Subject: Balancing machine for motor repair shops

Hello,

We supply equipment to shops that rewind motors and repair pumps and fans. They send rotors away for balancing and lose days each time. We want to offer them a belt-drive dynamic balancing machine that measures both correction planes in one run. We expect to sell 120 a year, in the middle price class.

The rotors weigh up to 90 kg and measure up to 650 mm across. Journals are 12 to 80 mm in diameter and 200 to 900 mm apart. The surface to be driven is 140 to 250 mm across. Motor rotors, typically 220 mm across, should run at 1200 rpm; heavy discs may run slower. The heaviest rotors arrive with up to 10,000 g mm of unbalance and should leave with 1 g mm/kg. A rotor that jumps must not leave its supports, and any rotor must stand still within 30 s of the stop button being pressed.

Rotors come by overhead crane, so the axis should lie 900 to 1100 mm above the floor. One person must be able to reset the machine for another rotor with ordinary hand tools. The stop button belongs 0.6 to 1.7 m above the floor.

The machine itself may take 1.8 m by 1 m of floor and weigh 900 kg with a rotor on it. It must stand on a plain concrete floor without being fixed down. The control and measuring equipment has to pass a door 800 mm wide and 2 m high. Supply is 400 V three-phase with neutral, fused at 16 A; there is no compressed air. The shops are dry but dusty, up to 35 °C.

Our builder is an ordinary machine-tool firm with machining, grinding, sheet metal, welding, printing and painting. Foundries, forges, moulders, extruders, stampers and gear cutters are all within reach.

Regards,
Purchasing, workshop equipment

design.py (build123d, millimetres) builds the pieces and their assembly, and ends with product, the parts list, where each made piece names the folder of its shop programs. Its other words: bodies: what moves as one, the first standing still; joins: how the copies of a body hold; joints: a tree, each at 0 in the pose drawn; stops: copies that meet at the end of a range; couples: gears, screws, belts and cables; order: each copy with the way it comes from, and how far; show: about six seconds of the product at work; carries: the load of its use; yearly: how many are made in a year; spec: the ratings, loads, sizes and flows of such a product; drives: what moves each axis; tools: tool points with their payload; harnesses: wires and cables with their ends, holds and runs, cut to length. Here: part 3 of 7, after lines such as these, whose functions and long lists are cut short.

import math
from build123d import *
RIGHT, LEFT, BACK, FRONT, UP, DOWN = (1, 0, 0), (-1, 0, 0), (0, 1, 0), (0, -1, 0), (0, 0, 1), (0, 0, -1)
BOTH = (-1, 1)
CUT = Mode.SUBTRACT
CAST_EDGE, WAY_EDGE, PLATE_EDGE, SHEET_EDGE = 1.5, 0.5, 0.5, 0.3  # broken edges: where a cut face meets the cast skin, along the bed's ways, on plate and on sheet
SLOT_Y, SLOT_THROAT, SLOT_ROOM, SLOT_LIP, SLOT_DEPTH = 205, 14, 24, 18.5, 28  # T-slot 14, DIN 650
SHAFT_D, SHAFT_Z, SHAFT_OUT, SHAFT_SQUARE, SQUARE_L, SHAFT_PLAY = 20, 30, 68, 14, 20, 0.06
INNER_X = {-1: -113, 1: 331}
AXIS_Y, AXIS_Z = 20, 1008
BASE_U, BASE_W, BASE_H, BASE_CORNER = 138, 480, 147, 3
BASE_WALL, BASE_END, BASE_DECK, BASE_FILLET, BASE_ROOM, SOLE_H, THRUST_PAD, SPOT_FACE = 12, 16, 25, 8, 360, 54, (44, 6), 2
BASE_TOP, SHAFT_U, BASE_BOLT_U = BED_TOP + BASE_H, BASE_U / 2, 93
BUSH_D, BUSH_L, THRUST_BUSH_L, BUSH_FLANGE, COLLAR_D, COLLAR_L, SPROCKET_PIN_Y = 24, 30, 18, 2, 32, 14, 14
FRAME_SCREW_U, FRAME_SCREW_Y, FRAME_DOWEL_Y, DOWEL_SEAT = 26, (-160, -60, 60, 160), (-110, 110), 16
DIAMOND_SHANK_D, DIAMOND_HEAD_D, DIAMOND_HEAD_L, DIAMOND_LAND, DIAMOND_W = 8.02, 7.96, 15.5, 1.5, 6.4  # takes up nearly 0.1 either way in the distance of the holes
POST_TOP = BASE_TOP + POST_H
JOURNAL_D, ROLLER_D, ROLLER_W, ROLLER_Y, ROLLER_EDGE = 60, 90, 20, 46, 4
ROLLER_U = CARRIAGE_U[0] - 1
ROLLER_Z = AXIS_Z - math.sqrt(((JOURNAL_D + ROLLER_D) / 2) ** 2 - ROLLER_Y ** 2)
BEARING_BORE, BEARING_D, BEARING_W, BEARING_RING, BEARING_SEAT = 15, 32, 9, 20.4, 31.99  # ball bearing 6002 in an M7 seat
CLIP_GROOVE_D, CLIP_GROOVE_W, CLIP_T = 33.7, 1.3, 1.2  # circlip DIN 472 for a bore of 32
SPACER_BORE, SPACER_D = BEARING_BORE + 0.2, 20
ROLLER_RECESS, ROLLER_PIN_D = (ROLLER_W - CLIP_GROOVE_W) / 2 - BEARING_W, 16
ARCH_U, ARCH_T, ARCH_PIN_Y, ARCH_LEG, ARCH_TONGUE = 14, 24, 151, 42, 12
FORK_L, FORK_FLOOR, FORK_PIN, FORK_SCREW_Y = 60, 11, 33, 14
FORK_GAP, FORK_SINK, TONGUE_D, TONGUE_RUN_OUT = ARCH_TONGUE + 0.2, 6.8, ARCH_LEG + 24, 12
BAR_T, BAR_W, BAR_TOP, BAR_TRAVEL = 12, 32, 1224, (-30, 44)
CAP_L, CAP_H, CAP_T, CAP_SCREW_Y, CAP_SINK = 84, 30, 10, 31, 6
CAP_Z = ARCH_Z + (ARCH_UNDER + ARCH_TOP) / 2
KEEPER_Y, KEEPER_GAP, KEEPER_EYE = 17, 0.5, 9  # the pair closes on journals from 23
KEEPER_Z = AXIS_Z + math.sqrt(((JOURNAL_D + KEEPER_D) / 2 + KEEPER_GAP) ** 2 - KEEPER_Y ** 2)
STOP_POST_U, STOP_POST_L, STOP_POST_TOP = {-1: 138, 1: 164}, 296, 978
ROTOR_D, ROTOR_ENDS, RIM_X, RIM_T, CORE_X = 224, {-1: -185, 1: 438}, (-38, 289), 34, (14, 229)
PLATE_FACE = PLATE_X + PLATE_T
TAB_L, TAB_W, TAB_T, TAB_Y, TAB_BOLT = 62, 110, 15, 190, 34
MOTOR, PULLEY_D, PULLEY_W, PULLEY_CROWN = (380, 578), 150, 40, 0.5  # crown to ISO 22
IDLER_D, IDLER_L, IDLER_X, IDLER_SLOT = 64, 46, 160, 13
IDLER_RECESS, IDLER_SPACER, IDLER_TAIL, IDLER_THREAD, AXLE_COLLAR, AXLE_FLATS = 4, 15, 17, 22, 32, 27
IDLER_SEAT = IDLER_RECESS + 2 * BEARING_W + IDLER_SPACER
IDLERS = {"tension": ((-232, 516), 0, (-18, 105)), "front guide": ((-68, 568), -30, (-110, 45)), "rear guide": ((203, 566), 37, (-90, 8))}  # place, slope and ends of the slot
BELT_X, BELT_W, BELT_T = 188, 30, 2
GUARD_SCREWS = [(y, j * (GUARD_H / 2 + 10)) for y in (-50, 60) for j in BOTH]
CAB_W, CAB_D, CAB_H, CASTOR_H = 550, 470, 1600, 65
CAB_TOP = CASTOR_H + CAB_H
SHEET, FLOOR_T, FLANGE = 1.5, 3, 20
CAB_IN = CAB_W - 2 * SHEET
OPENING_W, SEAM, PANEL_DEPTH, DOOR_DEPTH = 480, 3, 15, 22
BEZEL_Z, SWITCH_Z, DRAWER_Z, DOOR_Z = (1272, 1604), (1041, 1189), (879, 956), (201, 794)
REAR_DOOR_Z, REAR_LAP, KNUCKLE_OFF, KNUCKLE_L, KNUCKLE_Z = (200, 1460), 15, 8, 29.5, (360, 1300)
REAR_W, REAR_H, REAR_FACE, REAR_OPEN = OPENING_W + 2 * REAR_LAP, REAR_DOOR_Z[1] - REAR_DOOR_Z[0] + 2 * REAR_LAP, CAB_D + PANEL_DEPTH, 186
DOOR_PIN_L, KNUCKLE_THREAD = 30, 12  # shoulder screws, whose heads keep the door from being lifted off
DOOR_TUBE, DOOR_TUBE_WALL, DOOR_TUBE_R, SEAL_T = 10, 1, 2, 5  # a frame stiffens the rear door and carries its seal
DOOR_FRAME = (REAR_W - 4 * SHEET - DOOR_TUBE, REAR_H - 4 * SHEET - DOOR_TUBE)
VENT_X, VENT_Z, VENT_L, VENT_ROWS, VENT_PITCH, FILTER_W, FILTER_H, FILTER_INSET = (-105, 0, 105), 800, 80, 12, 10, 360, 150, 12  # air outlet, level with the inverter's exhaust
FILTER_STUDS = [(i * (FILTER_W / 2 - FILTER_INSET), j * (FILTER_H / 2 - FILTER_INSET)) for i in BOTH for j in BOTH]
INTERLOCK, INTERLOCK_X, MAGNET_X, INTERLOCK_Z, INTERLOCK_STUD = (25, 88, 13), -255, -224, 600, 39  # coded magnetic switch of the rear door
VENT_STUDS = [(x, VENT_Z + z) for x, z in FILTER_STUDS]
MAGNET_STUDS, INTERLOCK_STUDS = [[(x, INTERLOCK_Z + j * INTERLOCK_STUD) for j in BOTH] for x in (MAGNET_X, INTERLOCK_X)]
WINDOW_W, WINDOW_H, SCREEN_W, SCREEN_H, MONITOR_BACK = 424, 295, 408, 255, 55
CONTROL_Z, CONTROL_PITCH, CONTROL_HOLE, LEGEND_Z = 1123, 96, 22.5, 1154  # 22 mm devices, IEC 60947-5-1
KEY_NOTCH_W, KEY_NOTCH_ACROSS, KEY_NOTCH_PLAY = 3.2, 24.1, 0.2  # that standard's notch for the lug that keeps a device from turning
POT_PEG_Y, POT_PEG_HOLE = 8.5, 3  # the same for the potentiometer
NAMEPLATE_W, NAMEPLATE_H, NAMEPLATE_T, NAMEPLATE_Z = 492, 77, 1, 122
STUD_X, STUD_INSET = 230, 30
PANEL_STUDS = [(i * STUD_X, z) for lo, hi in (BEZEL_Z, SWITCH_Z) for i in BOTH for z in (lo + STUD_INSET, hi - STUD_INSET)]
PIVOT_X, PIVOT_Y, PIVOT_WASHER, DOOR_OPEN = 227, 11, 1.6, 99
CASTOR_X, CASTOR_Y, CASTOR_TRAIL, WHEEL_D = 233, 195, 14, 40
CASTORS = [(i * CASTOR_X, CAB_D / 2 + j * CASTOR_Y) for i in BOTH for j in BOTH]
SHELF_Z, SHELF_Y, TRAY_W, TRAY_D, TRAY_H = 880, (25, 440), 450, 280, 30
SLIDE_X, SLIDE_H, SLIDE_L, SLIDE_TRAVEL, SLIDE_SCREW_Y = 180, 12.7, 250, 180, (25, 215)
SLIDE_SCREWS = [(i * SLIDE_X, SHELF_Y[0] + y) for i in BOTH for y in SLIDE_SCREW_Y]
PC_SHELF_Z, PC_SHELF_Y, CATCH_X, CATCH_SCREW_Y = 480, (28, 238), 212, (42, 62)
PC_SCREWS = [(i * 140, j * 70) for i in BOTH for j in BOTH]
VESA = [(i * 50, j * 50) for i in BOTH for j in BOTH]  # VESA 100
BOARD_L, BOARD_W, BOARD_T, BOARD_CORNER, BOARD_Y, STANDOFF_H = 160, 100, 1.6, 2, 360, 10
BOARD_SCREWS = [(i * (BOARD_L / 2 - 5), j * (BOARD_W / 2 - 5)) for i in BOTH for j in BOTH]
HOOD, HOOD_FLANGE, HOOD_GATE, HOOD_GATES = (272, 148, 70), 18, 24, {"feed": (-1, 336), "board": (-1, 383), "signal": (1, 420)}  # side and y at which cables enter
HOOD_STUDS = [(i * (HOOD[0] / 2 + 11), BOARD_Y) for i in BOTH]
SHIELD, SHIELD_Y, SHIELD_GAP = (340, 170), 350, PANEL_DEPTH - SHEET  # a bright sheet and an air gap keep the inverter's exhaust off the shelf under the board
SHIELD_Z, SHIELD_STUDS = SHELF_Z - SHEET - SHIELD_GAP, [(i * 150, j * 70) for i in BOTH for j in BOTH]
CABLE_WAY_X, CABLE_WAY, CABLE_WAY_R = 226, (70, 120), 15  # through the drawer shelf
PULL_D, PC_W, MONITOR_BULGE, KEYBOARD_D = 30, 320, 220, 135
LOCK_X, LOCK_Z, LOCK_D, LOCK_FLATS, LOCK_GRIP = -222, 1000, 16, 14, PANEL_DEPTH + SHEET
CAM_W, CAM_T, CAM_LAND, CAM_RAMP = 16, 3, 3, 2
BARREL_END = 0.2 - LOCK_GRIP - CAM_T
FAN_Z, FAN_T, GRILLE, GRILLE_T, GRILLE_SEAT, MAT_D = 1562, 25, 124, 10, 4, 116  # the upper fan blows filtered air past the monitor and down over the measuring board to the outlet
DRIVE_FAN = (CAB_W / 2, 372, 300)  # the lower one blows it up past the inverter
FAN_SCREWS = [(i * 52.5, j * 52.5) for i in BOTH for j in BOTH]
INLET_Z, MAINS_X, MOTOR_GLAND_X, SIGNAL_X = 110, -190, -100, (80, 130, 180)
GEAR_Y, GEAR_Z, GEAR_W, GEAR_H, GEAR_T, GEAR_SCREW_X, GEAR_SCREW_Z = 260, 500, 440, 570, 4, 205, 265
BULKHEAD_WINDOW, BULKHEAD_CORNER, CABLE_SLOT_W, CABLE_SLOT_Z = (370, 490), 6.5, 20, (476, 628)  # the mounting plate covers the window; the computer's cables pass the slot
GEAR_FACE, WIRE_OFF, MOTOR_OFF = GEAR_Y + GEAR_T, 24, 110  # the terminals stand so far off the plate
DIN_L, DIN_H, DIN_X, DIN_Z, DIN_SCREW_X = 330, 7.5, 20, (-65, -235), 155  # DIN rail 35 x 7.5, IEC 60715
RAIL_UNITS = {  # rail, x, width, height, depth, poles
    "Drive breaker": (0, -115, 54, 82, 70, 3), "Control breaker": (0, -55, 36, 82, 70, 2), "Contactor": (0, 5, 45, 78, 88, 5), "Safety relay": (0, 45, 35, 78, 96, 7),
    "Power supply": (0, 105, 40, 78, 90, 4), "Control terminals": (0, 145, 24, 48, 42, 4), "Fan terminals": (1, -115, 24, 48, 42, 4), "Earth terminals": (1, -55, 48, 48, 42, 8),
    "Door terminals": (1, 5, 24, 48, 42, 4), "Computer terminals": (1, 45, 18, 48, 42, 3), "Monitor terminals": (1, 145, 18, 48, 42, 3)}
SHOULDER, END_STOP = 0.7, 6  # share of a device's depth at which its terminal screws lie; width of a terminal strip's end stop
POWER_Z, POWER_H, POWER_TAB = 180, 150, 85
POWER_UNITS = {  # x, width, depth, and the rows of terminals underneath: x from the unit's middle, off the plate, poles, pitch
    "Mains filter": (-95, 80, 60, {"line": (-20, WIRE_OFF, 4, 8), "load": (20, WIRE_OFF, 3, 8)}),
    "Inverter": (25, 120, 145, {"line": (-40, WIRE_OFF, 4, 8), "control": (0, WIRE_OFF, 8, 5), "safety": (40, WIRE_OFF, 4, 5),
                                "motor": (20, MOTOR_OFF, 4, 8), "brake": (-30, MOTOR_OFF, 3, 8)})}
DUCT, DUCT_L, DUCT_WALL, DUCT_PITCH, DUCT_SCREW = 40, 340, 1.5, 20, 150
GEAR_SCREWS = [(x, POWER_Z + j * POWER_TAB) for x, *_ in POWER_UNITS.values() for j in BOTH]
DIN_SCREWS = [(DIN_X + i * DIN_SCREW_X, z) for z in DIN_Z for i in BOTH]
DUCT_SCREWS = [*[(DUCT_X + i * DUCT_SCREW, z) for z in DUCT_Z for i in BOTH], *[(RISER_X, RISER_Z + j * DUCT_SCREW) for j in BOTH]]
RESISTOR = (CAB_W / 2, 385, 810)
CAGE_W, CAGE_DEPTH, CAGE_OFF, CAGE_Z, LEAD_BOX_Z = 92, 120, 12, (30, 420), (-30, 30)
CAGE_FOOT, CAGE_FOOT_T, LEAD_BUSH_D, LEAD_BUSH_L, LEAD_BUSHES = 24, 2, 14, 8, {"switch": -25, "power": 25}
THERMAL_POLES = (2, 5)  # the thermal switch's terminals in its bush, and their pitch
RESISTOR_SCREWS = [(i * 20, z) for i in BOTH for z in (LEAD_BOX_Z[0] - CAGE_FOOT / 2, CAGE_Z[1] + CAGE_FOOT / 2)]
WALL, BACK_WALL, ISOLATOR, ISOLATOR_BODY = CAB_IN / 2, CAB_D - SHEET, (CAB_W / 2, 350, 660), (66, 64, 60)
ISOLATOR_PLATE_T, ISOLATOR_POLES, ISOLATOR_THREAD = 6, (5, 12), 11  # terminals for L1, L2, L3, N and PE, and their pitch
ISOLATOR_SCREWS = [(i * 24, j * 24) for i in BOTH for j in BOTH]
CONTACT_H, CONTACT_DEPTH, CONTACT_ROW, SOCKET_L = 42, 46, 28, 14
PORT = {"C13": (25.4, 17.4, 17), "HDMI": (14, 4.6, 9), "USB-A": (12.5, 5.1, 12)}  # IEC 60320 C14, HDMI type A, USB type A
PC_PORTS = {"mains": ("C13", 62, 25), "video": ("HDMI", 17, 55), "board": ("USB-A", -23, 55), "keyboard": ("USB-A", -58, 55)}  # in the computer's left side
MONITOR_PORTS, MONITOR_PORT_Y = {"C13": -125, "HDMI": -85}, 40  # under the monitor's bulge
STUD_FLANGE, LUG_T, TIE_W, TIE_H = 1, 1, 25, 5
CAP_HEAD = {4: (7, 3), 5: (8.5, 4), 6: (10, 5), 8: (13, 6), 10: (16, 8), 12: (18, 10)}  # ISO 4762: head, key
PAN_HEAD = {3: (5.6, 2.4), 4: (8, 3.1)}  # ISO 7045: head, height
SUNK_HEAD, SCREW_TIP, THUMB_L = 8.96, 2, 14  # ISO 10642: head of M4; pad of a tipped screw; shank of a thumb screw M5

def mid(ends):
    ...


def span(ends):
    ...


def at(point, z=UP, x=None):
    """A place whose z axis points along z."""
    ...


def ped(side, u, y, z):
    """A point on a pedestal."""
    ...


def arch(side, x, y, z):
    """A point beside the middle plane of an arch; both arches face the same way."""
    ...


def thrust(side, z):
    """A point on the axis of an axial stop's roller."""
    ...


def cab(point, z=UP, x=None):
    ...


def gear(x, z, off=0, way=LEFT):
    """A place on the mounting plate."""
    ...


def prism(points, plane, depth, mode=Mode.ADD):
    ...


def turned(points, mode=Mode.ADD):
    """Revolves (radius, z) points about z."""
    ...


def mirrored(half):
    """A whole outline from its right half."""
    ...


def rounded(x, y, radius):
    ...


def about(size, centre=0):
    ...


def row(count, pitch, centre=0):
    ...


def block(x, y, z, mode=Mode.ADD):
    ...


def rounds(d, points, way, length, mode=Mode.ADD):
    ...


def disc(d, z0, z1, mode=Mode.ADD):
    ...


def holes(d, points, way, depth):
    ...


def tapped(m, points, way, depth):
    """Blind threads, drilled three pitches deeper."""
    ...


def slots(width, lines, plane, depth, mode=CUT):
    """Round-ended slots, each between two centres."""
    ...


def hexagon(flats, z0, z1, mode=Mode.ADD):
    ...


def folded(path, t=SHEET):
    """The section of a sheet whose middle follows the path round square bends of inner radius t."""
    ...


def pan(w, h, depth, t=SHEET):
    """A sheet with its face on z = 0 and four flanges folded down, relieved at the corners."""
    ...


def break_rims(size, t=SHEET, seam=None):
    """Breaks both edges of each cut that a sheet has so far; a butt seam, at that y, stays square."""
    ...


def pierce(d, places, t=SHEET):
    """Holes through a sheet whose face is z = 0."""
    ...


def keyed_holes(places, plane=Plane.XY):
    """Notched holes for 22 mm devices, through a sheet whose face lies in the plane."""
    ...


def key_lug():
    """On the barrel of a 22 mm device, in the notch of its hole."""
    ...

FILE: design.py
def belt_side(off):
    """The face inside one side of the belt, off its middle line."""
    wheels = [((AXIS_Y, AXIS_Z), ROTOR_D, 1), (IDLERS["front guide"][0], IDLER_D, -1), (IDLERS["tension"][0], IDLER_D, 1), (MOTOR, PULLEY_D, 1), (IDLERS["rear guide"][0], IDLER_D, -1)]
    wheels = [(Vector(p) - Vector(MOTOR), hand * (d + BELT_T) / 2 + off) for p, d, hand in wheels]
    strands = []
    for (a, ra), (b, rb) in zip(wheels, wheels[1:] + wheels[:1]):
        out = (b - a).normalized().rotate(Axis.Z, -math.degrees(math.acos((ra - rb) / (b - a).length)))
        strands.append((a + out * ra, b + out * rb))
    with BuildSketch() as side:
        with BuildLine():
            for (start, end), (following, _) in zip(strands, strands[1:] + strands[:1]):
                Line(start, end)
                TangentArc(end, following, tangent=end - start)
        make_face()
    return side.sketch


def make_belt():
    with BuildPart() as belt:
        extrude(belt_side(BELT_T / 2), BELT_W / 2, both=True)
        extrude(belt_side(-BELT_T / 2), BELT_W / 2, both=True, mode=CUT)
    return belt.part


# ---------------------------------------------------------------- cabinet

def make_cabinet_shell(edge=SHEET_EDGE):
    side, front, back = (CAB_W - SHEET) / 2, SHEET / 2, CAB_D - SHEET / 2
    with BuildPart() as shell:
        prism(folded([(-OPENING_W / 2, back), (-side, back), (-side, front), (side, front), (side, FLANGE)]), Plane.XY, CAB_H)
        for low, high in (BEZEL_Z, SWITCH_Z, DRAWER_Z, DOOR_Z):
            block(about(OPENING_W), (0, SHEET), (low - CASTOR_H, high - CASTOR_H), CUT)
        block((-OPENING_W / 2, LOCK_X + 14), (CAB_D - SHEET, CAB_D), about(40, LOCK_Z - CASTOR_H - 35))  # the lock catches behind this tongue
        break_rims(edge, seam=FLANGE)
        holes(4, [(x, CAB_D, z - CASTOR_H) for x, z in INTERLOCK_STUDS], FRONT, SHEET)
    return shell.part


def on_wall(place):
    """The right wall's outer face about a point, with x toward the back and y up."""
    return Plane(Vector(place) - Vector(0, 0, CASTOR_H), BACK, RIGHT)


def make_cabinet_wall(edge=SHEET_EDGE):
    """The right side, butt-welded to the shell and ground flush"""
    side, back = (CAB_W - SHEET) / 2, CAB_D - SHEET / 2
    with BuildPart() as wall:
        prism(folded([(side, FLANGE), (side, back), (OPENING_W / 2, back)]), Plane.XY, CAB_H)
        break_rims(edge, seam=FLANGE)
        keyed_holes([(0, 0)], on_wall(ISOLATOR))
        slots(5, fan_slots(), on_wall(DRIVE_FAN).offset(-SHEET), SHEET)
        for place, d, pattern in ((ISOLATOR, 4.5, ISOLATOR_SCREWS), (DRIVE_FAN, 4.5, FAN_SCREWS), (RESISTOR, 6.6, RESISTOR_SCREWS),
                                  (RESISTOR, LEAD_BUSH_D + 1, [(x, 0) for x in LEAD_BUSHES.values()])):
            holes(d, [on_wall(place).from_local_coords(point) for point in pattern], LEFT, SHEET)
    return wall.part


def make_cabinet_roof():
    with BuildPart() as roof:
        pan(CAB_IN, CAB_D - 2 * SHEET, FLANGE)
    return roof.part


def make_cabinet_floor():
    with BuildPart() as floor:
        pan(CAB_IN, CAB_D - 2 * SHEET, FLANGE, FLOOR_T)
        pierce(10.5, [(x, y - CAB_D / 2) for x, y in CASTORS], FLOOR_T)
    return floor.part


def make_panel_rebate():
    """A Z strip behind each side of the upper openings"""
    ends, web = (SWITCH_Z[0] - 15, BEZEL_Z[1] + 15), OPENING_W / 2 - STUD_X + SHEET / 2
    with BuildPart() as strip:
        prism(folded([(web + 26, 1.5 * SHEET), (web, 1.5 * SHEET), (web, PANEL_DEPTH + SHEET / 2), (-8, PANEL_DEPTH + SHEET / 2)]), Plane.XY.offset(-span(ends) / 2), span(ends))
        holes(5, [(0, PANEL_DEPTH, z) for z in sorted({j * (z - mid(ends)) for _, z in PANEL_STUDS for j in BOTH})], BACK, SHEET)
    return strip.part


def front_panel(opening, depth=PANEL_DEPTH):
    pan(OPENING_W - 2 * SEAM, span(opening) - 2 * SEAM, depth)


def make_bezel(edge=SHEET_EDGE):
    with BuildPart() as bezel:
        front_panel(BEZEL_Z)
        block(about(WINDOW_W), about(WINDOW_H), (-SHEET, 0), CUT)
        break_rims(edge)
    return bezel.part


def make_switch_panel():
    with BuildPart() as panel:
        front_panel(SWITCH_Z)
        keyed_holes([(k * CONTROL_PITCH, CONTROL_Z - mid(SWITCH_Z)) for k in (-2, -1, 1, 2)])
        pierce(10.5, [(0, CONTROL_Z - mid(SWITCH_Z))])
        pierce(POT_PEG_HOLE, [(0, CONTROL_Z - mid(SWITCH_Z) - POT_PEG_Y)])
    return panel.part


def make_drawer_front():
    with BuildPart() as front:
        front_panel(DRAWER_Z)
        pierce(PULL_D + 0.3, [(0, 0)])
    return front.part


def make_drawer_tray():
    with BuildPart() as tray:
        pan(TRAY_W, TRAY_D, TRAY_H)
        pierce(4.5, [(x, SHEET + TRAY_D / 2 - y) for x, y in SLIDE_SCREWS])
        block(about(44), (TRAY_D / 2 - 4 * SHEET, TRAY_D / 2), (-TRAY_H, 0), CUT)  # clears the pull and its nut
    return tray.part


def make_front_door():
    with BuildPart() as leaf:
        front_panel(DOOR_Z, DOOR_DEPTH)
        holes(8.3, [(-PIVOT_X, -span(DOOR_Z) / 2, -PIVOT_Y)], BACK, span(DOOR_Z))
    return leaf.part


def lock_section(plane, play=0):
    """Two flats keep the lock from turning in the door."""
    with BuildSketch(plane) as sketch:
        Circle((LOCK_D + play) / 2)
        Rectangle(LOCK_FLATS + play, 2 * LOCK_D, mode=Mode.INTERSECT)
    return sketch.sketch


def make_rear_door(edge=SHEET_EDGE):
    with BuildPart() as leaf:
        pan(REAR_W, REAR_H, PANEL_DEPTH)
        slots(5, [[(end, y) for end in about(VENT_L, x)] for x in VENT_X for y in row(VENT_ROWS, VENT_PITCH, VENT_Z - mid(REAR_DOOR_Z))], Plane.XY.offset(-SHEET), SHEET)
        break_rims(edge)
        extrude(lock_section(Plane((-LOCK_X, LOCK_Z - mid(REAR_DOOR_Z), 0)), 0.3), -SHEET, mode=CUT)
        pierce(4, [(-x, z - mid(REAR_DOOR_Z)) for x, z in VENT_STUDS + MAGNET_STUDS])
    return leaf.part


def door_tube(length):
    """A mitred side of the rear door's frame, so long on its axis"""
    half = DOOR_TUBE / 2
    with BuildPart() as tube:
        for wall, mode in ((0, Mode.ADD), (DOOR_TUBE_WALL, CUT)):
            side = about(DOOR_TUBE - 2 * wall)
            prism(rounded(side, side, DOOR_TUBE_R - wall), Plane.YZ.offset(-length / 2 - half), length + DOOR_TUBE, mode)
        prism(mirrored([(length / 2 - half, -half), (length / 2 + half, half)]), Plane.XY.offset(-half), DOOR_TUBE, Mode.INTERSECT)
    return tube.part


def make_door_rail():
    return door_tube(DOOR_FRAME[0])


def make_door_stile():
    return door_tube(DOOR_FRAME[1])

def make_filter_frame():
    """Holds the filter mat against the air outlet"""
    with BuildPart() as frame:
        prism(rounded(about(FILTER_W), about(FILTER_H), 5), Plane.XY, SHEET)
        for x in VENT_X:
            prism(rounded(about(VENT_L + 15, x), about(VENT_ROWS * VENT_PITCH), 5), Plane.XY, SHEET, CUT)
        holes(4.5, [(x, y, 0) for x, y in FILTER_STUDS], UP, SHEET)
    return frame.part


def make_pivot_block():
    with BuildPart() as pivot:
        block((-10.5, PIVOT_Y - SHEET), about(24), (0, 14))
        disc(6, 0, 14, CUT)
    return pivot.part


def back_sheet(ends, edge):
    """Its sides are butt-welded between the cabinet's rear flanges; its upper and lower edges are broken."""
    block(about(OPENING_W), ends, (-SHEET, 0))
    if edge:
        chamfer(edges().filter_by(Axis.X), edge)


def make_inlet_panel(edge=SHEET_EDGE):
    with BuildPart() as panel:
        back_sheet((CASTOR_H - INLET_Z, REAR_DOOR_Z[0] - INLET_Z), edge)
        pierce(20.5, [(-MAINS_X, 0), (-MOTOR_GLAND_X, 0)])
        pierce(16.3, [(-x, 0) for x in SIGNAL_X])
    return panel.part


def fan_slots():
    return [[(j * math.sqrt(54 ** 2 - y * y), y) for j in BOTH] for y in range(-48, 49, 8)]


def make_fan_panel(edge=SHEET_EDGE):
    with BuildPart() as panel:
        back_sheet((REAR_DOOR_Z[1] - FAN_Z, CAB_TOP - FAN_Z), edge)
        pierce(4.5, FAN_SCREWS)
        slots(5, fan_slots(), Plane.XY.offset(-SHEET), SHEET)
    return panel.part


def knuckle_body():
    """Half a weld-on hinge of the rear door"""
    prism([(-6, -6, 5), (KNUCKLE_OFF, -6), (KNUCKLE_OFF, 6), (-6, 6, 5)], Plane.XY, KNUCKLE_L)


def make_door_knuckle():
    with BuildPart() as knuckle:
        knuckle_body()
        disc(6, 0, KNUCKLE_L, CUT)
    return knuckle.part


def make_frame_knuckle():
    with BuildPart() as knuckle:
        knuckle_body()
        tapped(5, [(0, 0, 0)], UP, KNUCKLE_THREAD)
    return knuckle.part


def cable_way(off=0):
    return rounded(*[about(size + 2 * off) for size in CABLE_WAY], CABLE_WAY_R + off)


def make_drawer_shelf():
    with BuildPart() as shelf:
        pan(CAB_IN, span(SHELF_Y), FLANGE)
        pierce(4.5, [(x, y - mid(SHELF_Y)) for x, y in SLIDE_SCREWS])
        pierce(4.2, [(x, BOARD_Y + y - mid(SHELF_Y)) for x, y in BOARD_SCREWS])
        pierce(4, [(x, y - mid(SHELF_Y)) for x, y in HOOD_STUDS])
        pierce(4, [(x, SHIELD_Y + y - mid(SHELF_Y)) for x, y in SHIELD_STUDS])
        for i in BOTH:  # ways for air and cables
            prism(cable_way(), Plane((i * CABLE_WAY_X, BOARD_Y - mid(SHELF_Y), -SHEET)), SHEET, CUT)
    return shelf.part


def make_heat_shield():
    with BuildPart() as shield:
        prism(rounded(*map(about, SHIELD), 5), Plane.XY, SHEET)
        holes(5, [(x, y, 0) for x, y in SHIELD_STUDS], UP, SHEET)
    return shield.part


def make_computer_shelf():
    with BuildPart() as shelf:
        pan(CAB_IN, span(PC_SHELF_Y), FLANGE)
        pierce(4.5, [*PC_SCREWS, *[(CATCH_X, y - mid(PC_SHELF_Y)) for y in CATCH_SCREW_Y]])
    return shelf.part


def make_monitor_rail():
    with BuildPart() as rail:
        pan(CAB_IN, 140, FLANGE)
        pierce(4.5, VESA)
    return rail.part


def make_bulkhead():
    """From wall to wall and from floor to shelf, it shuts the switchgear off from the front door, and carries the mounting plate"""
    low, high, edge = CASTOR_H - GEAR_Z, SHELF_Z - GEAR_Z, WALL - SHEET / 2
    with BuildPart() as bulkhead:
        prism(folded(mirrored([(edge, -FLANGE), (edge, -SHEET / 2)])), Plane.XZ.offset(FLANGE + 1 - high), high - low - 2 * (FLANGE + 1))
        block(about(CAB_IN - 2 * BULKHEAD_CORNER), (low + FLOOR_T, high - SHEET), (-SHEET, 0))
        prism(rounded(*map(about, BULKHEAD_WINDOW), 10), Plane.XY.offset(-SHEET), SHEET, CUT)
        block((WALL - CABLE_SLOT_W, WALL), [z - GEAR_Z for z in CABLE_SLOT_Z], (-FLANGE, 0), CUT)
        pierce(8.7, [(i * GEAR_SCREW_X, j * GEAR_SCREW_Z) for i in BOTH for j in BOTH])
        pierce(6, GEAR_SCREWS[1::2])  # for the tips of the upper ones
    return bulkhead.part


def make_board_cover():
    """An earthed hood that screens the charge amplifiers and keeps dust off them"""
    (length, width, height), relief = HOOD, 2 * SHEET + 0.25
    half, foot = SHEET / 2, SHEET / 2 - height
    with BuildPart() as hood:
        prism(folded(mirrored([(length / 2 + HOOD_FLANGE, foot), (length / 2 - half, foot), (length / 2 - half, -half)])), Plane.XZ.offset(relief - width / 2), width - 2 * relief)
        prism(folded(mirrored([(width / 2 - half, foot), (width / 2 - half, -half)])), Plane.YZ.offset(relief - length / 2), length - 2 * relief)
        for side, y in HOOD_GATES.values():
            block((side * (length / 2 - SHEET), side * length), about(HOOD_GATE, y - BOARD_Y), (-height, HOOD_GATE - height), CUT)
        holes(4.5, [(x, y - BOARD_Y, -height) for x, y in HOOD_STUDS], UP, SHEET)
    return hood.part


def make_mounting_plate():
    with BuildPart() as plate:
        prism(rounded(about(GEAR_W), about(GEAR_H), 4), Plane.XY.offset(-GEAR_T), GEAR_T)
        pierce(7, [(i * GEAR_SCREW_X, j * GEAR_SCREW_Z) for i in BOTH for j in BOTH], GEAR_T)
        pierce(4, GEAR_SCREWS + DIN_SCREWS + DUCT_SCREWS, GEAR_T)
    return plate.part


def make_nameplate(edge=SHEET_EDGE):
    with BuildPart() as plate:
        prism(rounded(about(NAMEPLATE_W), about(NAMEPLATE_H), 1), Plane.XY, NAMEPLATE_T)
        break_rims(edge, NAMEPLATE_T)
    return plate.part


def make_measuring_board():
    with BuildPart() as board:
        prism(rounded(about(BOARD_L), about(BOARD_W), BOARD_CORNER), Plane.XY, BOARD_T)
        holes(3.2, [(x, y, 0) for x, y in BOARD_SCREWS], UP, BOARD_T)
    return board.part


# ---------------------------------------------------------------- bought units of the cabinet

def make_legend_holder():
    with BuildPart() as holder:
        prism(rounded(about(50), about(22), 2), Plane.XY, 2)
        block(about(46), about(18), (1, 2), CUT)
    return holder.part


def make_legend_card():
    with BuildPart() as card:
        block(about(46), about(18), (1, 1.8))
    return card.part


def port(kind, mouth, way):
    with Locations(at(mouth, way)):
        Box(*PORT[kind], align=(Align.CENTER, Align.CENTER, Align.MIN), mode=CUT)
        if kind == "C13":
            with Locations((-7, -2, 2), (7, -2, 2), (0, 2, 0)):
                Box(2, 4, PORT[kind][2], align=(Align.CENTER, Align.CENTER, Align.MIN))


def make_monitor():
    with BuildPart() as monitor:
        prism(rounded(about(438), about(308), 4), Plane.XY.offset(-24), 22)
        prism(rounded(about(330), about(MONITOR_BULGE), 20), Plane.XY.offset(-MONITOR_BACK), MONITOR_BACK - 24)
        block(about(SCREEN_W + 3), about(SCREEN_H + 3, 4), (-6, -2), CUT)
        holes(4, [(x, y, -MONITOR_BACK) for x, y in VESA], UP, 9)
        for kind, x in MONITOR_PORTS.items():
            port(kind, (x, -MONITOR_BULGE / 2, -MONITOR_PORT_Y), BACK)
    return monitor.part


def make_screen():
    with BuildPart() as screen:
        block(about(SCREEN_W), about(SCREEN_H, 4), (-6, -4))
    return screen.part


def make_control_collar():
    with BuildPart() as collar:
        turned([(0, -18), (11, -18), (11, 0), (15, 0), (15, 8, 1.5), (12.1, 8), (12.1, 1), (0, 1)])
        key_lug()
        disc(12.1, -14, 1, CUT)
    return collar.part


def make_contact_block(poles):
    with BuildPart() as contacts:
        disc(30, -12, 0)
        block(about(30), about(CONTACT_H), (-CONTACT_DEPTH, -12))
        holes(3.5, [(x, -CONTACT_H / 2, 10 - CONTACT_DEPTH) for x in row(poles, CONTACT_ROW / poles)], BACK, 8)
        disc(22, -18, 0, CUT)
    return contacts.part


def make_start_button():
    with BuildPart() as button:
        turned([(0, -10), (6, -10), (6, 5), (12, 5), (12, 13, 2), (0, 13)])
    return button.part


def make_selector_knob():
    with BuildPart() as knob:
        turned([(0, -14), (6, -14), (6, 1.1), (12, 1.1), (12, 12, 1), (0, 12)])
        prism(rounded(about(8), about(23), 3), Plane.XY.offset(12), 12)
    return knob.part


def make_stop_button():
    with BuildPart() as button:
        turned([(0, -10), (6, -10), (6, 5), (12, 5), (12, 16), (20, 18), (20, 27, 4), (8, 29), (0, 29)])
    return button.part


def make_potentiometer():
    with BuildPart() as pot:
        turned([(0, -20), (12, -20), (12, -SHEET), (5, -SHEET), (5, 6), (3.03, 6), (3.03, -10), (0, -10)])
        rounds(POT_PEG_HOLE - 2 * KEY_NOTCH_PLAY, [(0, -POT_PEG_Y, -SHEET)], UP, SHEET - KEY_NOTCH_PLAY)
    return pot.part


def make_pot_spindle():
    with BuildPart() as spindle:
        disc(6, -10, 17)
        block((1.5, 3), about(6), (8, 17), CUT)
    return spindle.part


def make_speed_knob():
    with BuildPart() as knob:
        turned([(0, 8), (9.5, 8), (8.5, 21, 1.5), (0, 21)])
        add(make_pot_spindle(), mode=CUT)
    return knob.part


def make_isolator_plate():
    with BuildPart() as plate:
        prism(rounded(about(64), about(64), 5), Plane.XY, ISOLATOR_PLATE_T)
        disc(22, -18, 0)
        key_lug()
        disc(12.1, -14, ISOLATOR_PLATE_T, CUT)
        holes(4.5, [(x, y, 0) for x, y in ISOLATOR_SCREWS], UP, ISOLATOR_PLATE_T)
    return plate.part


def make_isolator_knob():
    with BuildPart() as knob:
        turned([(0, -14), (6, -14), (6, 6.1), (24, 6.1), (24, 14, 2), (0, 14)])
        prism(rounded(about(12), about(46), 4), Plane.XY.offset(14), 18)
    return knob.part


def make_isolator_body():
    w, h, depth = ISOLATOR_BODY
    with BuildPart() as body:
        prism(rounded(about(w), about(h), 4), Plane.XY.offset(-depth), depth)
        for j in BOTH:
            holes(4.5, [(x, j * h / 2, -depth / 2) for x in row(*ISOLATOR_POLES)], (0, -j, 0), 8)
        disc(CONTROL_HOLE, -18, 0, CUT)
        holes(4, [(x, y, 0) for x, y in ISOLATOR_SCREWS], DOWN, ISOLATOR_THREAD)
    return body.part


def make_pull_ring():
    with BuildPart() as pull:
        turned([(0, -14), (PULL_D / 2, -14), (PULL_D / 2, 0), (17, 0), (17, 2, 1), (13, 2), (13, -12), (0, -12)])
    return pull.part


def make_pull_button():
    with BuildPart() as button:
        turned([(0, -12), (12.9, -12), (12.9, 1.5, 1), (0, 1.5)])
    return button.part


def make_slide_outer():
    with BuildPart() as rail:
        block(about(35), (0, SLIDE_L), (0, 11))
        block(about(30), (0, SLIDE_L - 2), (4, 9.5), CUT)
        block(about(22), (0, SLIDE_L - 2), (9.5, 11), CUT)
        block((6, 12), (SLIDE_L - 10 - SLIDE_TRAVEL, SLIDE_L - 2), (1.5, 4), CUT)
        holes(4, [(0, y, 0) for y in SLIDE_SCREW_Y], UP, 4)
    return rail.part


def make_slide_inner():
    with BuildPart() as runner:
        block(about(29.9), (0, SLIDE_L - 2), (4.05, 9.45))
        block(about(20), (0, SLIDE_L - 2), (9.45, SLIDE_H))
        block((6.5, 11.5), (SLIDE_L - 10, SLIDE_L - 4), (2, 4.05))
        holes(4, [(0, y, SLIDE_H) for y in SLIDE_SCREW_Y], DOWN, 6)
    return runner.part


def make_keyboard():
    with BuildPart() as keyboard:
        prism(rounded(about(390), about(KEYBOARD_D), 6), Plane.XY, 14)
        with Locations((-45, 0, 16)), GridLocations(19, 19, 14, 6):
            Box(16, 16, 4)
        block((105, 180), about(70), (13, 14), CUT)
    return keyboard.part


def make_computer():
    with BuildPart() as computer:
        prism(rounded(about(PC_W), about(180), 4), Plane.XY, 90)
        with Locations((0, 0, 85)), GridLocations(12, 1, 25, 1):
            Box(7, 180, 10, mode=CUT)
        holes(4, [(x, y, 0) for x, y in PC_SCREWS], UP, 9)
        for kind, y, z in PC_PORTS.values():
            port(kind, (-PC_W / 2, y, z), RIGHT)
    return computer.part


def make_door_catch():
    with BuildPart() as catch:
        block(about(16), (PC_SHELF_Y[0], 72), (0, 16))
        rounds(11, [(0, SHEET, 8)], BACK, PC_SHELF_Y[0])
        holes(4, [(0, y, 0) for y in CATCH_SCREW_Y], UP, 11)
    return catch.part


def make_door_seal():
    """At its free thickness; the shut door squeezes it by 30%."""
    with BuildPart() as seal:
        for side, mode in ((1, Mode.ADD), (-1, CUT)):
            block(*[about(length + side * DOOR_TUBE) for length in DOOR_FRAME], (0, SEAL_T), mode)
    return seal.part


def make_filter_mat():
    with BuildPart() as mat:
        block(about(FILTER_W), about(FILTER_H), (0, PANEL_DEPTH - SHEET))
        holes(8, [(x, y, 0) for x, y in FILTER_STUDS], UP, PANEL_DEPTH)
    return mat.part


def make_interlock_half():
    """The switch and its magnet have the same housing."""
    w, h, depth = INTERLOCK
    with BuildPart() as housing:
        prism(rounded(about(w), about(h), 3), Plane.XY, depth)
        holes(4.5, [(0, j * INTERLOCK_STUD, 0) for j in BOTH], UP, depth)
    return housing.part


def make_door_pin():
    top = DOOR_PIN_L + 4.5
    with BuildPart() as pin:
        turned([(0, -9.5), (2.5, -9.5), (2.5, 0), (2.97, 0), (2.97, DOOR_PIN_L), (5, DOOR_PIN_L), (5, top), (0, top)])
        hexagon(3, top - 2.5, top, CUT)
    return pin.part


def make_lock_body():
    with BuildPart() as body:
        turned([(0, 0), (11, 0), (10, 4), (0, 4)])
        extrude(lock_section(Plane.XY), -PANEL_DEPTH)
        disc(10.1, -PANEL_DEPTH, 4, CUT)
    return body.part


def make_lock_barrel():
    with BuildPart() as barrel:
        disc(10, -LOCK_GRIP, 4)
        block(about(7), about(7), (BARREL_END, -LOCK_GRIP))
        block(about(1.5), about(7), (-6, 4), CUT)
        disc(4, BARREL_END, 7 - LOCK_GRIP, CUT)
    return barrel.part


def make_lock_cam():
    """Its ramped edges draw the door onto the seal."""
    with BuildPart() as cam:
        slots(CAM_W, [((0, 0), (20, 0))], Plane.XY.offset(-CAM_T), CAM_T, Mode.ADD)
        for j in BOTH:
            prism([(j * CAM_LAND / 2, 0), (j * CAM_W / 2, -CAM_RAMP), (j * CAM_W, -CAM_RAMP), (j * CAM_W, 0)], Plane.YZ.offset(CAM_W / 2), 2 * CAM_W, CUT)
        block(about(7.1), about(7.1), (-CAM_T, 0), CUT)
    return cam.part


def make_castor_fork():
    axle = WHEEL_D / 2 - CASTOR_H
    with BuildPart() as fork:
        prism([(-16, -12), (20, -12), (CASTOR_TRAIL + 9, axle - 7, 5), (CASTOR_TRAIL - 6, axle - 7, 5)], Plane.XZ.offset(-13), 26)
        block(about(80), about(21), (-CASTOR_H, -15), CUT)
        turned([(0, -12), (19, -12, 2), (19, -5, 2), (14, -5), (14, 0), (5, 0), (5, 15), (0, 15)])
        rounds(6, [(CASTOR_TRAIL, -15, axle)], BACK, 30)
        prism([(18, -12), (30, -12), (50, -19), (50, -22), (29, -15), (18, -15)], Plane.XZ.offset(-10), 20)  # the brake's pedal
    return fork.part


def make_castor_wheel():
    with BuildPart() as wheel:
        turned([(3.05, -10), (WHEEL_D / 2, -10, 4), (WHEEL_D / 2, 10, 4), (3.05, 10)])
    return wheel.part


def make_fan():
    with BuildPart() as fan:
        prism(rounded(about(120), about(120), 6), Plane.XY, FAN_T)
        disc(114, 0, FAN_T, CUT)
        disc(44, 2, FAN_T)
        with Locations((0, 0, FAN_T - 2)), PolarLocations(39, 4, 45):
            Box(40, 6, 4)
        with Locations((0, 0, 11)), PolarLocations(37, 7):
            Box(34, 24, 1.5, rotation=(35, 0, 0))
        holes(4.4, [(x, y, 0) for x, y in FAN_SCREWS], UP, FAN_T)
    return fan.part


def make_fan_grille():
    with BuildPart() as grille:
        prism(rounded(about(GRILLE), about(GRILLE), 6), Plane.XY, GRILLE_T)
        disc(MAT_D, 0, GRILLE_T - 2, CUT)
        slots(6, fan_slots(), Plane.XY, GRILLE_T)
        holes(4.5, [(x, y, 0) for x, y in FAN_SCREWS], UP, GRILLE_T)
        holes(9, [(x, y, GRILLE_SEAT) for x, y in FAN_SCREWS], UP, GRILLE_T)
    return grille.part


def make_fan_mat():
    with BuildPart() as mat:
        disc(MAT_D, 0, GRILLE_T - 2)
    return mat.part


def make_din_rail():
    with BuildPart() as rail:
        prism(mirrored([(13.5, 0), (13.5, DIN_H - 1), (17.5, DIN_H - 1), (17.5, DIN_H), (12.5, DIN_H), (12.5, 1)]), Plane.YZ.offset(-DIN_L / 2), DIN_L)
        holes(4.5, [(i * DIN_SCREW_X, 0, 0) for i in BOTH], UP, 1)
    return rail.part


def rail_housing(w, h, depth, poles, ends=0):
    """A device that clips on a DIN rail, with a row of terminals above and below its nose, and perhaps end stops."""
    block(about(w), about(h), (-4, depth * SHOULDER))
    block(about(w), about(h / 2), (depth * SHOULDER, depth))
    block(about(w + 2 * ends), about(44), (-4, 24))
    block(about(w + 2 * ends), about(35), (-1, 0), CUT)
    block(about(w + 2 * ends), about(32), (-4, -1), CUT)
    mouth = min(4.5, w / poles - 1)
    for j in BOTH:
        holes(mouth, [(x, j * h * 0.38, depth * SHOULDER) for x in row(poles, w / poles)], DOWN, 4)
        holes(mouth, [(x, j * h / 2, WIRE_OFF - DIN_H) for x in row(poles, w / poles)], (0, -j, 0), 8)


def pole_seams(w, h, depth, poles):
    for x in row(poles - 1, w / poles):
        block(about(0.5, x), about(h), (depth * SHOULDER - 1, depth), CUT)


def make_breaker(w, h, depth, poles):
    with BuildPart() as breaker:
        rail_housing(w, h, depth, poles)
        pole_seams(w, h, depth, poles)
        rounds(16, [(x - 5, -4, depth - 3) for x in row(poles, w / poles)], RIGHT, 10)
        prism([(-6, depth + 3), (-1, depth + 1), (8, depth + 11), (3, depth + 14)], Plane.YZ.offset(4 - w / 2), w - 8)  # the toggle, switched on
    return breaker.part


def make_contactor(w, h, depth, poles):
    with BuildPart() as contactor:
        rail_housing(w, h, depth, poles)
        for x in row(poles - 1, w / poles):  # barriers between the terminals
            block(about(1.5, x), about(h), (depth * SHOULDER, depth - 14))
        block(about(w - 16), about(12), (depth - 4, depth), CUT)
        block(about(10), about(8), (depth - 4, depth - 1))  # the armature shows its position here
    return contactor.part


def make_safety_relay(w, h, depth, poles):
    with BuildPart() as relay:
        rail_housing(w, h, depth, poles)
        rounds(3, [(-w / 4, y, depth) for y in row(3, 10)], UP, 1)  # lamps for the supply and both channels
        holes(6, [(w / 4, 0, depth)], DOWN, 2)  # sets the delay
    return relay.part


def make_power_supply(w, h, depth, poles):
    with BuildPart() as supply:
        rail_housing(w, h, depth, poles)
        with Locations(*[(0, j * h / 2, z) for j in BOTH for z in row(5, 6, 42)]):  # vents
            Box(w - 10, 4, 3, mode=CUT)
        rounds(3, [(-w / 4, 8, depth)], UP, 1)
        holes(5, [(-w / 4, -8, depth)], DOWN, 3)  # lamp and trimmer
    return supply.part


def make_terminals(w, h, depth, poles):
    with BuildPart() as strip:
        rail_housing(w, h, depth, poles, END_STOP)
        pole_seams(w, h, depth, poles)
        block(about(w), about(5), (depth - 6, depth), CUT)  # channel for the bridges
    return strip.part


def power_housing(w, depth, terminals):
    """A unit that is screwed to the mounting plate by a tab at each end."""
    block(about(w), about(2 * POWER_TAB + 14), (0, 2))
    prism(rounded(about(w), about(POWER_H), 3), Plane.XY, depth)
    holes(4.5, [(0, j * POWER_TAB, 0) for j in BOTH], UP, 2)
    holes(4, [(x, -POWER_H / 2, off) for centre, off, poles, pitch in terminals.values() for x in row(poles, pitch, centre)], BACK, 8)


def make_mains_filter(w, depth, terminals):
    with BuildPart() as can:
        power_housing(w, depth, terminals)
        chamfer(can.edges().group_by(Axis.Z)[-1], 2)
    return can.part


def make_inverter(w, depth, terminals):
    with BuildPart() as inverter:
        power_housing(w, depth, terminals)
        with Locations((0, POWER_H / 2, 26)), GridLocations(10, 1, 11, 1):  # heat sink
            Box(7, 60, 40, mode=CUT)
        with Locations(*[(i * w / 2, y, depth - 45) for i in BOTH for y in row(8, 10, 15)]):  # vents
            Box(4, 4, 50, mode=CUT)
        block(about(w), about(1, -25), (depth - 1, depth), CUT)  # edge of the terminal cover
        prism(rounded(about(w - 40), (-10, 60), 4), Plane.XY.offset(depth), 5)  # keypad with its display
        block(about(w - 60), (32, 52), (depth + 4, depth + 5), CUT)
        with Locations((0, 10, depth + 5)), GridLocations(20, 16, 3, 2):
            Box(14, 10, 2)
    return inverter.part


def make_braking_resistor():
    """A wire-wound tube in a slotted cage, whose closed back stands off the wall; the leads leave the cool box at its foot."""
    width, (low, high), middle = about(CAGE_W), CAGE_Z, mid((CAGE_OFF, CAGE_DEPTH))
    with BuildPart() as resistor:
        block(width, CAGE_Z, (CAGE_OFF, CAGE_DEPTH))
        block(about(CAGE_W - 2), (low, high - 1), (CAGE_OFF + 1, CAGE_DEPTH - 1), CUT)
        with Locations(*[(x, y, CAGE_DEPTH) for x in row(7, 11) for y in row(4, 94, mid(CAGE_Z))]):
            Box(5, 84, 4, mode=CUT)
        with Locations(*[(0, y, z) for z in row(8, 11, middle) for y in row(4, 94, mid(CAGE_Z))]):
            Box(CAGE_W, 84, 5, mode=CUT)
        rounds(60, [(0, low, middle)], BACK, span(CAGE_Z))
        block(width, LEAD_BOX_Z, (0, CAGE_DEPTH))
        block(width, (high - CAGE_FOOT_T, high), (0, CAGE_OFF))
        for foot in ((LEAD_BOX_Z[0] - CAGE_FOOT, LEAD_BOX_Z[0]), (high, high + CAGE_FOOT)):
            block(width, foot, (0, CAGE_FOOT_T))
        holes(6.6, [(x, y, 0) for x, y in RESISTOR_SCREWS], UP, CAGE_FOOT_T)
        rounds(LEAD_BUSH_D, [(x, 0, 0) for x in LEAD_BUSHES.values()], DOWN, LEAD_BUSH_L)
        holes(3.5, [(x, 0, 0) for x in row(*THERMAL_POLES, LEAD_BUSHES["switch"])], DOWN, LEAD_BUSH_L)
    return resistor.part


def rail_unit(name, make):
    rail, x, *sizes = RAIL_UNITS[name]
    return gear(x, DIN_Z[rail], DIN_H) * make(*sizes)


def power_unit(name, make):
    x, *sizes = POWER_UNITS[name]
    return gear(x, POWER_Z) * make(*sizes)


def make_duct(*junctions):
    """A slotted wiring duct along x; one wall is broken out where other ducts meet it."""
    with BuildPart() as duct:
        block(about(DUCT_L), about(DUCT), (0, DUCT))
        block(about(DUCT_L), about(DUCT - 2 * DUCT_WALL), (2, DUCT), CUT)
        with Locations((0, 0, DUCT)), GridLocations(DUCT_PITCH, 1, DUCT_L // DUCT_PITCH - 1, 1):
            Box(DUCT_PITCH * 0.6, DUCT, 2 * (DUCT - 8), mode=CUT)
        for x in junctions:
            block(about(DUCT, x), (-DUCT / 2, 0), (2, DUCT), CUT)
        holes(4.5, [(i * DUCT_SCREW, 0, 0) for i in BOTH], UP, 2)
    return duct.part


def make_duct_cover():
    lip = DUCT / 2 - DUCT_WALL
    with BuildPart() as cover:
        prism(mirrored([(lip - 1, 0), (lip - 1, -4), (lip, -4), (lip, 0), (DUCT / 2, 0), (DUCT / 2, DUCT_WALL)]), Plane.YZ.offset(-DUCT_L / 2), DUCT_L)
    return cover.part


def make_tie_mount():
    with BuildPart() as mount:
        prism(rounded(about(TIE_W), about(TIE_W), 2), Plane.XY, 2)
        block(about(9), about(8), (2, TIE_H))
        block(about(5), about(8), (2, TIE_H - 1.3), CUT)
    return mount.part


def make_edge_guard():
    with BuildPart() as guard:
        prism(cable_way(), Plane.XY.offset(-SHEET), SHEET)
        for z in (0, -2 * SHEET):
            prism(cable_way(4), Plane.XY.offset(z), SHEET)
        prism(cable_way(-2), Plane.XY.offset(-2 * SHEET), 3 * SHEET, CUT)
    return guard.part


def make_slot_guard():
    with BuildPart() as guard:
        block((-2, 4), (-2 * SHEET, SHEET), about(span(CABLE_SLOT_Z)))
        block((0, 4), (-SHEET, 0), about(span(CABLE_SLOT_Z)), CUT)
    return guard.part


def make_socket(thread, nose, flats):
    with BuildPart() as socket:
        disc(thread, -SOCKET_L, 0)
        hexagon(flats, 0, 4)
        disc(nose, 4, SOCKET_L)
    return socket.part


def make_gland(thread, flats, height, cable):
    with BuildPart() as gland:
        turned([(0, -8), (thread / 2, -8), (thread / 2, 5.5), (flats * 0.555, 5.5), (flats * 0.555, height - 6), (thread / 2, height), (0, height)])
        hexagon(flats, 0, 3.5)
        disc(cable, -8, height, CUT)
    return gland.part


# ---------------------------------------------------------------- standard parts

def make_cap_screw(m, length):
    head, key = CAP_HEAD[m]
    with BuildPart() as screw:
        turned([(0, -length), (m / 2 - 0.5, -length), (m / 2, 0.5 - length), (m / 2, 0), (head / 2, 0), (head / 2, 0.9 * m), (head / 2 - 0.1 * m, m), (0, m)])
        hexagon(key, 0.45 * m, m, CUT)
    return screw.part


def make_pan_screw(m, length):
    head, height = PAN_HEAD[m]
    with BuildPart() as screw:
        turned([(0, -length), (m / 2, -length), (m / 2, 0), (head / 2, 0), (head / 2, height, height / 2), (0, height)])
        with Locations((0, 0, height)), PolarLocations(0, 2, angular_range=180):
            Box(m, m / 5, height, mode=CUT)
    return screw.part


def make_hex_bolt(m, length, flats, height):
    with BuildPart() as bolt:
        hexagon(flats, 0, height)
        disc(m, -length, 0)
    return bolt.part


def make_set_screw(m, length):
    with BuildPart() as screw:
        turned([(0, -length), (m / 2 - 0.6, -length), (m / 2, 0.6 - length), (m / 2, 0), (0, 0)])
        hexagon(m / 2, -0.39 * length, 0, CUT)
    return screw.part


def make_tipped_screw(m, length):
    """A set screw that presses with a brass pad, or with the flat of a swivelling ball."""
    with BuildPart() as screw:
        add(make_set_screw(m, length - SCREW_TIP))
        disc(0.6 * m, -length, SCREW_TIP - length)
    return screw.part


def make_thumb_screw():
    with BuildPart() as screw:  # DIN 653
        turned([(0, -THUMB_L), (2, -THUMB_L), (2.5, 0.5 - THUMB_L), (2.5, 0), (10, 0, 0.5), (10, 4, 0.5), (0, 4)])
    return screw.part


def make_sunk_screw():
    with BuildPart() as screw:
        turned([(0, -10), (1.6, -10), (2, -9.6), (2, 2 - SUNK_HEAD / 2), (SUNK_HEAD / 2, 0), (0, 0)])
        hexagon(2.5, -1.8, 0, CUT)
    return screw.part


def make_pivot_screw():
    with BuildPart() as screw:
        turned([(0, -11), (3, -11), (3, 0), (4, 0), (4, 4), (6.5, 4), (6.5, 9.5), (0, 9.5)])
        hexagon(4, 6, 9.5, CUT)
    return screw.part


def make_weld_stud(m, length, flange):
    with BuildPart() as stud:
        disc(flange, 0, STUD_FLANGE)
        disc(m, 0, length)
    return stud.part


def make_clinch_stud(length):
    with BuildPart() as stud:
        turned([(0, 0), (2, 0), (2, length - 0.5), (1.5, length), (0, length)])
    return stud.part


def make_nut(m, flats, height):
    bevel = min(flats * 0.08, height / 3)
    with BuildPart() as nut:
        hexagon(flats, 0, height)
        turned([(m / 2, 0), (flats / 2, 0), (flats * 0.6, bevel), (flats * 0.6, height - bevel), (flats / 2, height), (m / 2, height)], Mode.INTERSECT)
    return nut.part


def make_stiff_nut(m, flats, height, whole):
    with BuildPart() as nut:  # with a nylon insert
        add(make_nut(m, flats, height))
        turned([(m / 2, height), (0.47 * flats, height), (0.4 * flats, whole), (m / 2, whole)])
    return nut.part


def make_clinch_nut():
    with BuildPart() as nut:
        turned([(3, -0.9), (4.35, -0.9), (4.35, 0), (5.5, 0), (5.5, 4), (3, 4)])
    return nut.part


def make_ring(bore, outside, length):
    with BuildPart() as ring:
        disc(outside, 0, length)
        disc(bore, 0, length, CUT)
    return ring.part


def make_roller_spacer():
    return make_ring(SPACER_BORE, SPACER_D, CLIP_GROOVE_W)


def make_idler_spacer():
    return make_ring(SPACER_BORE, SPACER_D, IDLER_SPACER)


def make_shaft_collar():
    with BuildPart() as collar:  # DIN 705
        disc(COLLAR_D, *about(COLLAR_L))
        disc(SHAFT_D, *about(COLLAR_L), CUT)
        holes(6, [(0, 0, 0)], RIGHT, COLLAR_D / 2)
    return collar.part


def make_pin(d, length):
    with BuildPart() as pin:
        disc(d, 0, length)
        chamfer(pin.edges().filter_by(GeomType.CIRCLE), d / 10)
    return pin.part


def make_diamond_pin():
    """Its head touches on two lands only, so it sets the frame's direction and leaves the distance to the round dowel."""
    d, length = DIAMOND_SHANK_D, DOWEL_SEAT + DIAMOND_HEAD_L
    with BuildPart() as pin:
        disc(d, 0, DOWEL_SEAT)
        disc(DIAMOND_HEAD_D, DOWEL_SEAT, length)
        rims = pin.edges().filter_by(GeomType.CIRCLE).sort_by(Axis.Z)
        chamfer([rims[0], rims[-1]], d / 10)
        for j in BOTH:
            relief = [(-d / 2, j * DIAMOND_LAND / 2), (0, j * DIAMOND_W / 2), (d / 2, j * DIAMOND_LAND / 2), (d / 2, j * d), (-d / 2, j * d)]
            prism(relief, Plane.XY.offset(DOWEL_SEAT), length, CUT)
    return pin.part


def make_spring_pin(d, length):
    with BuildPart() as pin:  # ISO 8752
        add(make_pin(d, length))
        disc(0.6 * d, 0, length, CUT)
        block(about(d / 10), (0, d), (0, length), CUT)
    return pin.part


def make_flanged_bush(bore, outside, length, flange, thick):
    with BuildPart() as bush:
        disc(outside, -length, 0)
        disc(flange, 0, thick)
        disc(bore, -length, thick, CUT)
    return bush.part

def make_circlip():
    r = CLIP_GROOVE_D / 2
    with BuildPart() as clip:  # DIN 472
        disc(2 * r, 0, CLIP_T)
        holes(2 * r - 5.4, [(0.5, 0, 0)], UP, CLIP_T)
        rounds(5, [(r - 3.5, j * 4.5, 0) for j in BOTH], UP, CLIP_T)
        holes(2.5, [(r - 3.5, j * 4.5, 0) for j in BOTH], UP, CLIP_T)
        block((0, r), about(5), (0, CLIP_T), CUT)
    return clip.part


COLLAR_Y = (BASE_ROOM - COLLAR_L) / 2 - BUSH_FLANGE - 0.2
WICK_Y = (BASE_ROOM / 2 + THRUST_BUSH_L, BASE_W / 2 - BUSH_L)
BAR_FACE = ARCH_T / 2 - 0.1
ROLLERS = [(s, j * ROLLER_Y) for s in BOTH for j in BOTH]
IDLER_PLACES = [place for place, _, _ in IDLERS.values()]
IDLER_END = IDLER_X + IDLER_SEAT
BEARINGS = ([at(ped(s, ROLLER_U - u, y, ROLLER_Z), (-s, 0, 0)) for s, y in ROLLERS for u in (ROLLER_RECESS, ROLLER_W - ROLLER_RECESS - BEARING_W)]
            + [at((x, *p), RIGHT) for p in IDLER_PLACES for x in (IDLER_X + IDLER_RECESS, IDLER_END - BEARING_W)])
AXLE_ENDS = [at(ped(s, ROLLER_U - ROLLER_W + ROLLER_RECESS, y, ROLLER_Z), (-s, 0, 0)) for s, y in ROLLERS] + [at((IDLER_END, *p), RIGHT) for p in IDLER_PLACES]
CLAMP_BOLTS = [(x, j * SLOT_Y) for x in (*[INNER_X[s] + s * BASE_BOLT_U for s in BOTH], PLATE_FACE + TAB_BOLT) for j in BOTH]
FRAME_SEATS = [at(ped(s, FRAME_SCREW_U, y - AXIS_Y, BASE_TOP - BASE_DECK), DOWN) for s in BOTH for y in FRAME_SCREW_Y]
FORK_SEATS = [Location(arch(s, 0, j * ARCH_PIN_Y + k * FORK_SCREW_Y, POST_TOP + FORK_FLOOR - FORK_SINK)) for s in BOTH for j in BOTH for k in BOTH]
CAP_SEATS = [at(arch(s, ARCH_T / 2 + CAP_T - CAP_SINK, j * CAP_SCREW_Y, CAP_Z), RIGHT) for s in BOTH for j in BOTH]
KEEPER_SEATS = [at(arch(s, BAR_FACE - BAR_T, j * KEEPER_Y, KEEPER_Z), LEFT) for s in BOTH for j in BOTH]
THRUST_SEATS = [at(thrust(s, STOP_POST_TOP), DOWN) for s in BOTH]
GUARD_SEATS = [at((PLATE_FACE + SHEET, MOTOR[0] + y, MOTOR[1] + z), RIGHT) for y, z in GUARD_SCREWS]
TRAY_SEATS = [cab((x, y, SHELF_Z + SLIDE_H + SHEET)) for x, y in SLIDE_SCREWS]
PLATE_SEATS = [gear(i * GEAR_SCREW_X, j * GEAR_SCREW_Z) for j in BOTH for i in BOTH]
RESISTOR_SEATS = [cab(RESISTOR, RIGHT) * Pos(x, y, CAGE_FOOT_T) for x, y in RESISTOR_SCREWS]
